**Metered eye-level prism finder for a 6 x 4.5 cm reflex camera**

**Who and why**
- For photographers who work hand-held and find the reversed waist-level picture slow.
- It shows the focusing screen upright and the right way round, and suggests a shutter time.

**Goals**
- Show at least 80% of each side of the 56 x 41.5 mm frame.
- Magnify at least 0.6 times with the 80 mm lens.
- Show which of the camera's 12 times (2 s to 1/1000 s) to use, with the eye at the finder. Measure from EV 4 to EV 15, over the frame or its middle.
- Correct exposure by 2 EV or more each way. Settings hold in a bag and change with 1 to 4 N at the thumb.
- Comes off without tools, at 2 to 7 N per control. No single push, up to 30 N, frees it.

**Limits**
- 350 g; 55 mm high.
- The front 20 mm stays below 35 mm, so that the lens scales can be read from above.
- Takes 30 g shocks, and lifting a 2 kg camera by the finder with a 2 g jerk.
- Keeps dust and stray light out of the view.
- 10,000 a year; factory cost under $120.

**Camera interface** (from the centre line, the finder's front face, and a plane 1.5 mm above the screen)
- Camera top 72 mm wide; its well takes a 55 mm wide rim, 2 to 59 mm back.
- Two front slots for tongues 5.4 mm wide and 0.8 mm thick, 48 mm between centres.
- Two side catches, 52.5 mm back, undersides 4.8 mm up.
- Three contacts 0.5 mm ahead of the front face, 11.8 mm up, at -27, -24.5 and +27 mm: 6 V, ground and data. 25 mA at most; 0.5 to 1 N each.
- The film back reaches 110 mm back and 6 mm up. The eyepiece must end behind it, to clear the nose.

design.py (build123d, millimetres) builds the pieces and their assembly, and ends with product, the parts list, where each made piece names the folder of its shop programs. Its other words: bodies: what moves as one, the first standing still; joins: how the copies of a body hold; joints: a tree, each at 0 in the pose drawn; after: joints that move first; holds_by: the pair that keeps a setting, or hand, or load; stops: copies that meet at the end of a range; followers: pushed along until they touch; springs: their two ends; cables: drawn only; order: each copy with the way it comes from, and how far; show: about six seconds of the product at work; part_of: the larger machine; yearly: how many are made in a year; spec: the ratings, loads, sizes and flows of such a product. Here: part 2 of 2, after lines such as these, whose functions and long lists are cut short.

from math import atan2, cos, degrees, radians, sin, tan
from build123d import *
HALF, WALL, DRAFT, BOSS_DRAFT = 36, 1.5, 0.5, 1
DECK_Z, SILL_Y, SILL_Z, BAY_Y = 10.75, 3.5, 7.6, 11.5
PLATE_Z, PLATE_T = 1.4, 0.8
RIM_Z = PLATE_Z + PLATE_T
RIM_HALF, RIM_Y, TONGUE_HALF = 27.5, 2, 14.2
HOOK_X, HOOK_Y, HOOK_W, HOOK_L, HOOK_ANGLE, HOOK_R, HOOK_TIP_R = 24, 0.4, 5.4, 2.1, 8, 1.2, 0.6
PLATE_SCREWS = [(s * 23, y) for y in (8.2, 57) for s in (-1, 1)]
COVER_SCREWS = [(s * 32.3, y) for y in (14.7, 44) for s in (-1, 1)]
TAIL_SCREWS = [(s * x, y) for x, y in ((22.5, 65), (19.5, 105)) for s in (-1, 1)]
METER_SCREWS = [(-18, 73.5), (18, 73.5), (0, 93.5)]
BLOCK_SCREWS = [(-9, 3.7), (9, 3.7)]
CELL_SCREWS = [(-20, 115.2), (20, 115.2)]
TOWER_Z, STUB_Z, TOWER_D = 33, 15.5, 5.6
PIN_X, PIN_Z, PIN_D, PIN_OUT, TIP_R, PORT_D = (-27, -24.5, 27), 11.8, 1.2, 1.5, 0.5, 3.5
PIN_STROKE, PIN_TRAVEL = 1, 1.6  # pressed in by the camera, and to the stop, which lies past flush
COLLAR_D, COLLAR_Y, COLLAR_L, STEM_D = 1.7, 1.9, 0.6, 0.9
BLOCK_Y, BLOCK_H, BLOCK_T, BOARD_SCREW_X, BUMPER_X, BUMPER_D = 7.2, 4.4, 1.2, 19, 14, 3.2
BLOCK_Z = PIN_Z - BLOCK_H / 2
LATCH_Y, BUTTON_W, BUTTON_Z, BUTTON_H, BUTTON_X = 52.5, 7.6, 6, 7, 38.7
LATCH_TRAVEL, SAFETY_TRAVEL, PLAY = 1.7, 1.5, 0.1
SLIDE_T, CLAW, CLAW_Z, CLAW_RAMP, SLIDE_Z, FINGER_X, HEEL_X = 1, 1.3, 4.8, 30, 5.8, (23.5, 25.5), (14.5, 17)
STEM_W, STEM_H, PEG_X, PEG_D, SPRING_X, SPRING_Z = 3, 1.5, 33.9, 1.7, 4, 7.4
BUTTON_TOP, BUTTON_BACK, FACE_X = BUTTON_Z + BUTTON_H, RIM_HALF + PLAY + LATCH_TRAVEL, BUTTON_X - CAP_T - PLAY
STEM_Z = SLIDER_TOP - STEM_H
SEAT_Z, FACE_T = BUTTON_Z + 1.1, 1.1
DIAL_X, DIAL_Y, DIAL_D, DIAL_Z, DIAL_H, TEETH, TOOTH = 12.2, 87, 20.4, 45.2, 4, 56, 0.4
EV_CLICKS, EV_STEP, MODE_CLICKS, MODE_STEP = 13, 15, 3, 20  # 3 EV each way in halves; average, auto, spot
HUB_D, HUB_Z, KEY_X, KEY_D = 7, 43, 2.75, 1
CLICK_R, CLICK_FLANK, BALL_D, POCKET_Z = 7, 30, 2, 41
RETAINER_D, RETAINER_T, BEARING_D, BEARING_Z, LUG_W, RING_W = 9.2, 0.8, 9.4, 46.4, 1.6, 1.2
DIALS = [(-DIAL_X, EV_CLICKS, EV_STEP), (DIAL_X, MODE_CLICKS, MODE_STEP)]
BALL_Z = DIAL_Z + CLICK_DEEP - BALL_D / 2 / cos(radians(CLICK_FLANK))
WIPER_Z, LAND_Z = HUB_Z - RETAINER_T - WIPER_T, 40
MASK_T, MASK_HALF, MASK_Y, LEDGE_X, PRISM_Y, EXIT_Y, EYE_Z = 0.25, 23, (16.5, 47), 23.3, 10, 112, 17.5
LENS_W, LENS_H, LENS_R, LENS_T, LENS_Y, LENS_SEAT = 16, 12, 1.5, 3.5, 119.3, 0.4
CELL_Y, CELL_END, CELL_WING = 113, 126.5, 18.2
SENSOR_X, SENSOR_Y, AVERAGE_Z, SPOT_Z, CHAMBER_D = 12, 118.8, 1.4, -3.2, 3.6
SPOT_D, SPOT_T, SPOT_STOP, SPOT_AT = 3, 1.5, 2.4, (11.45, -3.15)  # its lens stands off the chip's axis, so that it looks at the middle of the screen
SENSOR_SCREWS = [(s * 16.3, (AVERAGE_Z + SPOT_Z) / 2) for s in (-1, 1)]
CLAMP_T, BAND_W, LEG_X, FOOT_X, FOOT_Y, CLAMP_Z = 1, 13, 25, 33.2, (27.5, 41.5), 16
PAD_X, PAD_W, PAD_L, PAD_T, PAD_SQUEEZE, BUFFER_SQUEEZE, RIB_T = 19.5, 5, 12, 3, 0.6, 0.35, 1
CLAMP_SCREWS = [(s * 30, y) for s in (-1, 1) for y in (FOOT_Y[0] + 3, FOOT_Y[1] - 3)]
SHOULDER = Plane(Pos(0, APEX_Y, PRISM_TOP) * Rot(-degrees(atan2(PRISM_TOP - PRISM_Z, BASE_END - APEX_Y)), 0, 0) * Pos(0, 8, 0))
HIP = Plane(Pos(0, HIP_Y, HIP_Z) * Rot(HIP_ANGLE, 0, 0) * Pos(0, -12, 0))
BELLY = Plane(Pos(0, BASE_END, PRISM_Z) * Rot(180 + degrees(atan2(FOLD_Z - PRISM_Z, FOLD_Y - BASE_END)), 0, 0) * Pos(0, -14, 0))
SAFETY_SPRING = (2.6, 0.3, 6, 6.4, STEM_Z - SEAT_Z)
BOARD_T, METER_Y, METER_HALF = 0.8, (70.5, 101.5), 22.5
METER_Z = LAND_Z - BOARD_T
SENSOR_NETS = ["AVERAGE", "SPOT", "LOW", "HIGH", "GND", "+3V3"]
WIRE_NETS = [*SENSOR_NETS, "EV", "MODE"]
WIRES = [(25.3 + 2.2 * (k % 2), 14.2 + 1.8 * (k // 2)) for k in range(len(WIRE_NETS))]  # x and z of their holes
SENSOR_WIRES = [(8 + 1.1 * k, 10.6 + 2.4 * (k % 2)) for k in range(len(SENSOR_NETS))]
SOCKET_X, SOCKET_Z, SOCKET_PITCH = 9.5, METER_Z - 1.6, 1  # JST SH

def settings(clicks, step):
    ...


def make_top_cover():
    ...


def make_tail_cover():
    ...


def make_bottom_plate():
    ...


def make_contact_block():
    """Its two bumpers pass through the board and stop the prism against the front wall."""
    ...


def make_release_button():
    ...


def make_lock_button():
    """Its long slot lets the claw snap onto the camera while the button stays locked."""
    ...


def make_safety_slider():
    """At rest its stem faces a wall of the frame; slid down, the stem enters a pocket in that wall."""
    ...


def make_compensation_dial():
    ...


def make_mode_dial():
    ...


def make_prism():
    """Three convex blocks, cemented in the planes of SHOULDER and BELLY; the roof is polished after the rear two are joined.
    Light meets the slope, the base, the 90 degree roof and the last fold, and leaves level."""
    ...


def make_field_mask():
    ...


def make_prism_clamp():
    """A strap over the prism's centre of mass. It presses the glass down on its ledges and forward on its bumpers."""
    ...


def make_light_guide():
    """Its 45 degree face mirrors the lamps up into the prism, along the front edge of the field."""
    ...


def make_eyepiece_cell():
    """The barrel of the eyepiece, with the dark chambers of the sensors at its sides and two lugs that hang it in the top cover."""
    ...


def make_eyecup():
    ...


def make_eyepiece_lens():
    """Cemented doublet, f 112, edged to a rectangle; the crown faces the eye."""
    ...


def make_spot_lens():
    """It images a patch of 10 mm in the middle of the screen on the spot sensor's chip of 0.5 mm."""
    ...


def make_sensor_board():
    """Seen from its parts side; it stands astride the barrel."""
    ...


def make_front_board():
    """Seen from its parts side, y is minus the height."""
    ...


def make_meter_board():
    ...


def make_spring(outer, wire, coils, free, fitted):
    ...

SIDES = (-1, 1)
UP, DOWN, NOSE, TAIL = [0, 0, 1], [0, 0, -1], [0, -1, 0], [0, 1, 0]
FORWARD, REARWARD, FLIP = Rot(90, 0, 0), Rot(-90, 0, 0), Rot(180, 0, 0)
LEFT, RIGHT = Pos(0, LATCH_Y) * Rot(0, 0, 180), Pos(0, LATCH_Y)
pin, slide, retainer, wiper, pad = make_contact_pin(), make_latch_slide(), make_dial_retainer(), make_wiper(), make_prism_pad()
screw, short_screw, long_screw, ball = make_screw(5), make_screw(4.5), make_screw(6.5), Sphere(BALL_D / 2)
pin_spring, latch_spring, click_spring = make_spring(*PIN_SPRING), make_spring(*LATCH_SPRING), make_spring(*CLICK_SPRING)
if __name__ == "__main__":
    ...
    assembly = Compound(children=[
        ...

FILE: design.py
        Location() * make_top_cover(),  # Top cover-1
        Location() * make_tail_cover(),  # Tail cover-1
        Pos(0, 0, PLATE_Z) * make_bottom_plate(),  # Bottom plate-1
        Pos(0, 0, PIN_Z) * make_contact_block(),  # Contact block-1
        *[Pos(x, COLLAR_Y, PIN_Z) * FORWARD * pin for x in PIN_X],  # Contact pin

        *[Pos(x, BLOCK_Y, PIN_Z) * FORWARD * pin_spring for x in PIN_X],  # Contact spring
        Pos(0, BLOCK_Y, 0) * REARWARD * make_front_board(),  # Front board-1
        Location() * make_light_guide(),  # Light guide-1
        *[side * FORWARD * slide for side in (LEFT, RIGHT)],  # Latch slide
        *[side * Pos(SPRING_X, 0, SPRING_Z) * Rot(0, 90, 0) * latch_spring for side in (LEFT, RIGHT)],  # Latch spring
        LEFT * make_lock_button(),  # Lock button-1
        LEFT * make_safety_slider(),  # Safety slider-1
        LEFT * Pos(PEG_X, 0, SEAT_Z) * make_spring(*SAFETY_SPRING),  # Safety spring-1
        RIGHT * make_release_button(),  # Release button-1
        Pos(0, 0, DECK_Z) * make_field_mask(),  # Field mask-1
        Location() * make_prism(),  # Roof prism-1
        *[SHOULDER.location * Pos(s * PAD_X, 0, -PAD_SQUEEZE) * pad for s in SIDES],  # Prism pad
        *[face.location * Pos(0, 0, -BUFFER_SQUEEZE) * Rot(0, 0, 90) * pad for face in (HIP, BELLY)],  # Prism pad
        Location() * make_prism_clamp(),  # Prism clamp-1
        Pos(-DIAL_X, DIAL_Y, DIAL_Z) * make_compensation_dial(),  # Compensation dial-1
        Pos(DIAL_X, DIAL_Y, DIAL_Z) * make_mode_dial(),  # Mode dial-1
        *[Pos(s * DIAL_X, DIAL_Y - CLICK_R, BALL_Z) * ball for s in SIDES],  # Click ball
        *[Pos(s * DIAL_X, DIAL_Y - CLICK_R, POCKET_Z) * click_spring for s in SIDES],  # Click spring
        *[Pos(s * DIAL_X, DIAL_Y, HUB_Z - RETAINER_T) * Rot(0, 0, 90) * retainer for s in SIDES],  # Dial retainer
        *[Pos(s * DIAL_X, DIAL_Y, WIPER_Z) * Rot(0, 0, 90) * wiper for s in SIDES],  # Wiper
        *[Pos(s * DIAL_X, DIAL_Y, WIPER_Z) * FLIP * short_screw for s in SIDES],  # Dial screw
        Pos(0, 0, METER_Z) * make_meter_board(),  # Meter board-1
        Pos(0, 0, EYE_Z) * make_eyepiece_cell(),  # Eyepiece cell-1
        Pos(0, LENS_Y, EYE_Z) * REARWARD * make_eyepiece_lens(),  # Eyepiece lens-1
        Pos(SPOT_AT[0], CELL_Y + SPOT_T, EYE_Z + SPOT_AT[1]) * FORWARD * make_spot_lens(),  # Spot lens-1
        Pos(0, SENSOR_Y + BOARD_T, EYE_Z) * FORWARD * make_sensor_board(),  # Sensor board-1
        Pos(0, 0, EYE_Z) * make_eyecup(),  # Eyecup-1
        *[Pos(s * BOARD_SCREW_X, BLOCK_Y + BOARD_T, PIN_Z) * REARWARD * screw for s in SIDES],  # Screw
        *[Pos(x, y, BLOCK_Z + BLOCK_T) * screw for x, y in BLOCK_SCREWS],  # Screw
        *[Pos(x, y, PLATE_Z) * FLIP * screw for x, y in PLATE_SCREWS],  # Screw
        *[Pos(x, y, METER_Z) * FLIP * screw for x, y in METER_SCREWS],  # Screw
        *[Pos(x, SENSOR_Y + BOARD_T, EYE_Z + z) * REARWARD * screw for x, z in SENSOR_SCREWS],  # Screw
        *[Pos(x, y, CLAMP_Z + CLAMP_T) * long_screw for x, y in CLAMP_SCREWS],  # Long screw
        *[Pos(x, y, TOWER_Z - WALL) * FLIP * long_screw for x, y in CELL_SCREWS],  # Long screw
        *[Pos(x, y, STUB_Z - WALL) * FLIP * long_screw for x, y in COVER_SCREWS],  # Long screw
        *[Pos(x, y, TOWER_Z - WALL) * FLIP * long_screw for x, y in TAIL_SCREWS],  # Long screw
    ])


def made(folder, material, finish, **more):
    return {"folder": folder, "material": material, "finish": finish, **more}


def put(way, travel, *names):
    return {"put": list(names), "from": way, "travel": travel}


def copies(name, first, last):
    return [f"{name}-{k}" for k in range(first, last + 1)]


def wire(*points):
    """An insulated wire through (place, direction) pairs."""
    return {"d": 0.6, "finish": "red plastic", "through": [["frame", list(at), way] for at, way in points]}


def socket(k, nets, y):
    """Where wire k enters its socket at that edge of the meter board."""
    return SOCKET_X + (k - (len(nets) - 1) / 2) * SOCKET_PITCH, y, SOCKET_Z


BLACK = "#14171a plastic"
product = {
    "name": "Metered prism finder",
    "yearly": 10000,
    "pieces": {
        "Base frame": made("base_frame", "PC", BLACK),
        "Top cover": made("top_cover", "PC", BLACK),
        "Tail cover": made("tail_cover", "PC", BLACK),
        "Bottom plate": made("bottom_plate", "stainless steel 304", "stainless steel"),
        "Contact block": made("contact_block", "acetal (POM)", BLACK),
        "Contact pin": made("contact_pin", "brass C360", "gold"),
        "Contact spring": made("contact_spring", "stainless steel 304", "gold"),
        "Front board": made("front_board", "FR4", "green"),
        "Light guide": made("light_guide", "acrylic", "clear"),
        "Latch slide": made("latch_slide", "stainless steel 304", "stainless steel"),
        "Latch spring": made("latch_spring", "spring steel", "steel"),
        "Lock button": made("lock_button", "acetal (POM)", BLACK),
        "Safety slider": made("safety_slider", "acetal (POM)", BLACK),
        "Safety spring": made("safety_spring", "spring steel", "steel"),
        "Release button": made("release_button", "acetal (POM)", BLACK),
        "Field mask": made("field_mask", "PET", BLACK),
        "Prism pad": made("prism_pad", "rubber EPDM", "black rubber"),
        "Prism clamp": made("prism_clamp", "stainless steel 304", "stainless steel"),
        "Compensation dial": made("compensation_dial", "ABS", BLACK),
        "Mode dial": made("mode_dial", "ABS", BLACK),
        "Click spring": made("click_spring", "spring steel", "steel"),
        "Dial retainer": made("dial_retainer", "brass C260", "brass"),
        "Wiper": made("wiper", "phosphor bronze", "gold", flexible=True),
        "Meter board": made("meter_board", "FR4", "green"),
        "Sensor board": made("sensor_board", "FR4", "green"),
        "Eyepiece cell": made("eyepiece_cell", "ABS", BLACK),
        "Eyecup": made("eyecup", "rubber EPDM", "black rubber"),
        "Roof prism": {"bought": "roof prism of three cemented blocks, barium crown glass, silvered", "material": "glass", "finish": "clear glass", "grams": 204},  # painted black but for its base and exit
        "Eyepiece lens": {"bought": "achromatic doublet 16 x 12 mm, f 112 mm, coated", "material": "glass", "finish": "clear glass", "grams": 2},
        "Spot lens": {"bought": "singlet lens 3 mm, plano-convex, f 4.5 mm", "material": "glass", "finish": "clear glass", "grams": 0.03},
        "Click ball": {"bought": "BALL 2"},
        "Screw": {"bought": "TAPPING 1.7x5", "finish": "blackened steel"},
        "Long screw": {"bought": "TAPPING 1.7x6.5", "finish": "blackened steel"},
        "Dial screw": {"bought": "TAPPING 1.7x4.5", "finish": "blackened steel"},
    },
    "bodies": {
        "frame": ["Base frame-1"],
        **{f"pin {k}": [f"Contact pin-{k}"] for k in (1, 2, 3)},
        "lock button": ["Lock button-1"],
        "left latch": ["Latch slide-1"],
        "right latch": ["Latch slide-2", "Release button-1"],  # the slide's finger lies in the button with 0.2 of play
        "slider": ["Safety slider-1"],
        "dial 1": ["Compensation dial-1", "Dial retainer-1", "Wiper-1", "Dial screw-1"],
        "dial 2": ["Mode dial-1", "Dial retainer-2", "Wiper-2", "Dial screw-2"],
        **{f"ball {k}": [f"Click ball-{k}"] for k in (1, 2)},
    },
    "joins": [["Light guide-1", "Front board-1", "glue"],
              *[[f"Prism pad-{k}", seat, "glue"] for k, seat in enumerate(("Prism clamp-1", "Prism clamp-1", "Top cover-1", "Tail cover-1"), 1)],
              *[[name, "Eyepiece cell-1", "glue"] for name in ("Eyepiece lens-1", "Spot lens-1")],
              ["Eyecup-1", "Eyepiece cell-1", "snap"]],
    "joints": [
        *[{"name": f"contact {k}", "type": "slide", "on": "frame", "moves": f"pin {k}", "at": [x, COLLAR_Y, PIN_Z], "axis": TAIL, "range": [0, PIN_TRAVEL]}
          for k, x in enumerate(PIN_X, 1)],
        {"name": "left release", "type": "slide", "on": "frame", "moves": "lock button", "at": [-HALF, LATCH_Y, SPRING_Z], "axis": [1, 0, 0],
         "range": [0, LATCH_TRAVEL], "after": {"safety": SAFETY_TRAVEL}},
        {"name": "left claw", "type": "slide", "on": "lock button", "moves": "left latch", "at": [-RIM_HALF, LATCH_Y, CLAW_Z], "axis": [1, 0, 0],
         "range": [0, LATCH_TRAVEL]},
        {"name": "right release", "type": "slide", "on": "frame", "moves": "right latch", "at": [HALF, LATCH_Y, SPRING_Z], "axis": [-1, 0, 0],
         "range": [0, LATCH_TRAVEL]},
        {"name": "safety", "type": "slide", "on": "lock button", "moves": "slider", "at": [-FACE_X, LATCH_Y, STEM_Z], "axis": DOWN, "range": [0, SAFETY_TRAVEL]},
        *[{"name": name, "type": "hinge", "on": "frame", "moves": f"dial {k}", "at": [x, DIAL_Y, DIAL_Z], "axis": UP,
           "range": [settings(clicks, step)[0], settings(clicks, step)[-1]], "holds_by": [f"Click ball-{k}", f"{name.capitalize()} dial-1"]}
          for k, name, (x, clicks, step) in zip((1, 2), ("compensation", "mode"), DIALS)],
        *[{"name": f"click {k}", "type": "slide", "on": "frame", "moves": f"ball {k}", "at": [s * DIAL_X, DIAL_Y - CLICK_R, BALL_Z], "axis": DOWN, "range": [0, lift]}
          for k, s, lift in zip((1, 2), SIDES, (0.4, 0.6))],  # the lift from notch to notch; the ball also rolls
    ],

    "stops": [
        *[{"joint": f"contact {k}", "at": at, "between": [f"Contact pin-{k}", stop]}
          for k in (1, 2, 3) for at, stop in ((0, "Contact block-1"), (PIN_TRAVEL, "Front board-1"))],
        *[{"joint": "left claw", "at": at, "between": ["Latch slide-1", "Lock button-1"]} for at in (0, LATCH_TRAVEL)],  # at 0 the heel on the frame takes the spring
        {"joint": "left release", "at": 0, "between": ["Lock button-1", "Top cover-1"]},
        {"joint": "left release", "at": LATCH_TRAVEL, "between": ["Lock button-1", "Base frame-1"]},
        {"joint": "right release", "at": 0, "between": ["Latch slide-2", "Base frame-1"]},
        {"joint": "right release", "at": LATCH_TRAVEL, "between": ["Release button-1", "Base frame-1"]},
        {"joint": "safety", "at": 0, "between": ["Safety slider-1", "Base frame-1"]},
        {"joint": "safety", "at": SAFETY_TRAVEL, "between": ["Safety slider-1", "Lock button-1"]},
        *[{"joint": name, "at": settings(clicks, step)[end], "between": [f"{name.capitalize()} dial-1", "Top cover-1"]}
          for name, (_, clicks, step) in zip(("compensation", "mode"), DIALS) for end in (0, -1)],
    ],
    "followers": [{"joint": "click 1", "between": ["Click ball-1", "Compensation dial-1"], "toward": -1},
                  {"joint": "click 2", "between": ["Click ball-2", "Mode dial-1"], "toward": -1}],
    "springs": [
        *[{"copy": f"Contact spring-{k}", "from": ["frame", [x, BLOCK_Y, PIN_Z]], "to": [f"pin {k}", [x, COLLAR_Y + COLLAR_L, PIN_Z]]} for k, x in enumerate(PIN_X, 1)],
        *[{"copy": f"Latch spring-{k}", "from": ["frame", [s * SPRING_X, LATCH_Y, SPRING_Z]], "to": [body, [s * HEEL_X[0], LATCH_Y, SPRING_Z]]}
          for k, s, body in ((1, -1, "left latch"), (2, 1, "right latch"))],
        {"copy": "Safety spring-1", "from": ["lock button", [-PEG_X, LATCH_Y, SEAT_Z]], "to": ["slider", [-PEG_X, LATCH_Y, STEM_Z]]},
        *[{"copy": f"Click spring-{k}", "from": ["frame", [s * DIAL_X, DIAL_Y - CLICK_R, POCKET_Z]],
           "to": [f"ball {k}", [s * DIAL_X, DIAL_Y - CLICK_R, BALL_Z - BALL_D / 2]]} for k, s in enumerate(SIDES, 1)],
    ],
    "cables": [
        # From the front board along the prism's side, held under the clamp's foot, to the meter board's front socket
        *[wire(((x, BLOCK_Y + BOARD_T, z), TAIL), ((lane, FOOT_Y[0] - 2, high), TAIL), ((lane, FOOT_Y[1], high), TAIL), ((lane - 0.3, 50, high + 5.5), [0, 1, 1]),
               ((lane - 1.2, 56, high + 12), [-0.4, 0.7, 1]), ((lane - 7.5, 61, high + 16), [-1, 1, 0.7]), (socket(k, WIRE_NETS, METER_Y[0]), TAIL))
          for k, (x, z) in enumerate(WIRES) for lane, high in [(LEG_X + 0.65 * (k % 3), 13.8 + 0.7 * (k // 3))]],
        # From the sensor board to the rear socket, above the prism and clear of the view
        *[wire(((x, SENSOR_Y, EYE_Z + z), NOSE), ((x, CELL_Y + 3, TOWER_Z), UP), ((x, EXIT_Y - 1, SOCKET_Z + 1), NOSE), (socket(k, SENSOR_NETS, METER_Y[1]), NOSE))
          for k, (x, z) in enumerate(SENSOR_WIRES)],
    ],
    "order": [  # each harness is soldered to its board beforehand, and plugged into the meter board while the top cover lies open
        {"put": ["Base frame-1"]},
        {"group": "contacts", "steps": [
            {"put": ["Contact block-1"]}, put(TAIL, 12, *copies("Contact pin", 1, 3)), put(TAIL, 10, *copies("Contact spring", 1, 3)),
            put(TAIL, 10, "Front board-1"), put(TAIL, 10, "Light guide-1"), put(TAIL, 10, *copies("Screw", 1, 2))]},
        {"put": ["@contacts"], "path": [[0, 3.2, 0], [0, 0, 25]]},
        put(UP, 20, *copies("Screw", 3, 4)),
        {"group": "lock", "steps": [{"put": ["Lock button-1"]}, put(UP, 10, "Safety spring-1"), put(UP, 10, "Safety slider-1")]},
        put([-1, 0, 0], 20, "@lock"),
        put([1, 0, 0], 20, "Release button-1"),
        *[step for k, s in enumerate(SIDES, 1) for step in (
            {"group": f"latch {k}", "steps": [{"put": [f"Latch slide-{k}"]}, put([-s, 0, 0], 12, f"Latch spring-{k}")]}, put(DOWN, 12, f"@latch {k}"))],
        put(DOWN, 10, "Bottom plate-1"), put(DOWN, 10, *copies("Screw", 5, 8)),
        put(UP, 15, "Field mask-1"), put(UP, 20, "Roof prism-1"),
        {"group": "clamp", "steps": [{"put": ["Prism clamp-1"]}, put(list(-SHOULDER.z_dir), 40, *copies("Prism pad", 1, 2))]},
        put(UP, 30, "@clamp"), put(UP, 30, *copies("Long screw", 1, 4)),
        {"group": "eyepiece", "steps": [
            {"put": ["Eyepiece cell-1"]}, put(NOSE, 5, "Spot lens-1"), put(TAIL, 12, "Eyepiece lens-1"),
            {"put": ["Sensor board-1"], "path": [[0, 2, 0], [0, 0, 20]]}, put(TAIL, 15, *copies("Screw", 12, 13))]},
        {"group": "top", "steps": [
            {"put": ["Top cover-1"]}, put(UP, 12, *copies("Click spring", 1, 2)), put(UP, 10, *copies("Click ball", 1, 2)),
            put(UP, 12, "Compensation dial-1", "Mode dial-1"), put(DOWN, 35, *copies("Dial retainer", 1, 2)), put(DOWN, 35, *copies("Wiper", 1, 2)),
            put(DOWN, 35, *copies("Dial screw", 1, 2)), put(DOWN, 35, "Meter board-1", "Prism pad-3"), put(DOWN, 35, *copies("Screw", 9, 11)),
            put(DOWN, 30, "@eyepiece"), put(DOWN, 30, *copies("Long screw", 5, 6))]},
        put(UP, 40, "@top"), put(DOWN, 15, *copies("Long screw", 7, 10)),
        {"group": "tail", "steps": [{"put": ["Tail cover-1"]}, put(UP, 25, "Prism pad-4")]},
        {"put": ["@tail"], "path": [[0, 0, -0.7], [0, 2.8, -16], [0, 0, -20]]},
        put(DOWN, 35, *copies("Long screw", 11, 14)),
        put(TAIL, 10, "Eyecup-1"),
    ],
    "show": [
        # The camera presses the pins and the claws in; the claws spring back under its catches
        {"move": {**{f"contact {k}": PIN_STROKE for k in (1, 2, 3)}, "left claw": CLAW, "right release": CLAW}, "seconds": 0.6},
        {"move": {"left claw": 0, "right release": 0}, "seconds": 0.2},
        {"light": True, "seconds": 0.3},
        {"move": {"mode": MODE_STEP}, "seconds": 0.6},
        {"move": {"compensation": 90}, "seconds": 1}, {"move": {"compensation": -90}, "seconds": 1.2},
        {"move": {"safety": SAFETY_TRAVEL}, "seconds": 0.6},
        {"move": {"left release": LATCH_TRAVEL, "right release": LATCH_TRAVEL}, "seconds": 0.6},
        {"move": {f"contact {k}": 0 for k in (1, 2, 3)}, "seconds": 0.4},
        {"light": False, "seconds": 0.1},
        {"move": {"left release": 0, "right release": 0}, "seconds": 0.5},
        {"move": {"safety": 0}, "seconds": 0.4},
    ],
    "part_of": "6 x 4.5 cm reflex camera",
    "spec": {"size": [77, 131, 49], "grams": 300, "volts": 6,
             # A camera of 2 kg, lifted by the finder with a jerk of 2 g, hangs on the two hooks and the two claws
             "loads": [{"on": copy, "newtons": 10, "way": DOWN, "at": at} for k, s in enumerate(SIDES, 1) for copy, at in (
                 ("Bottom plate-1", [s * HOOK_X, -1, RIM_Z - 0.2]), (f"Latch slide-{k}", [s * (RIM_HALF + CLAW / 2), LATCH_Y, CLAW_Z]))]},
}
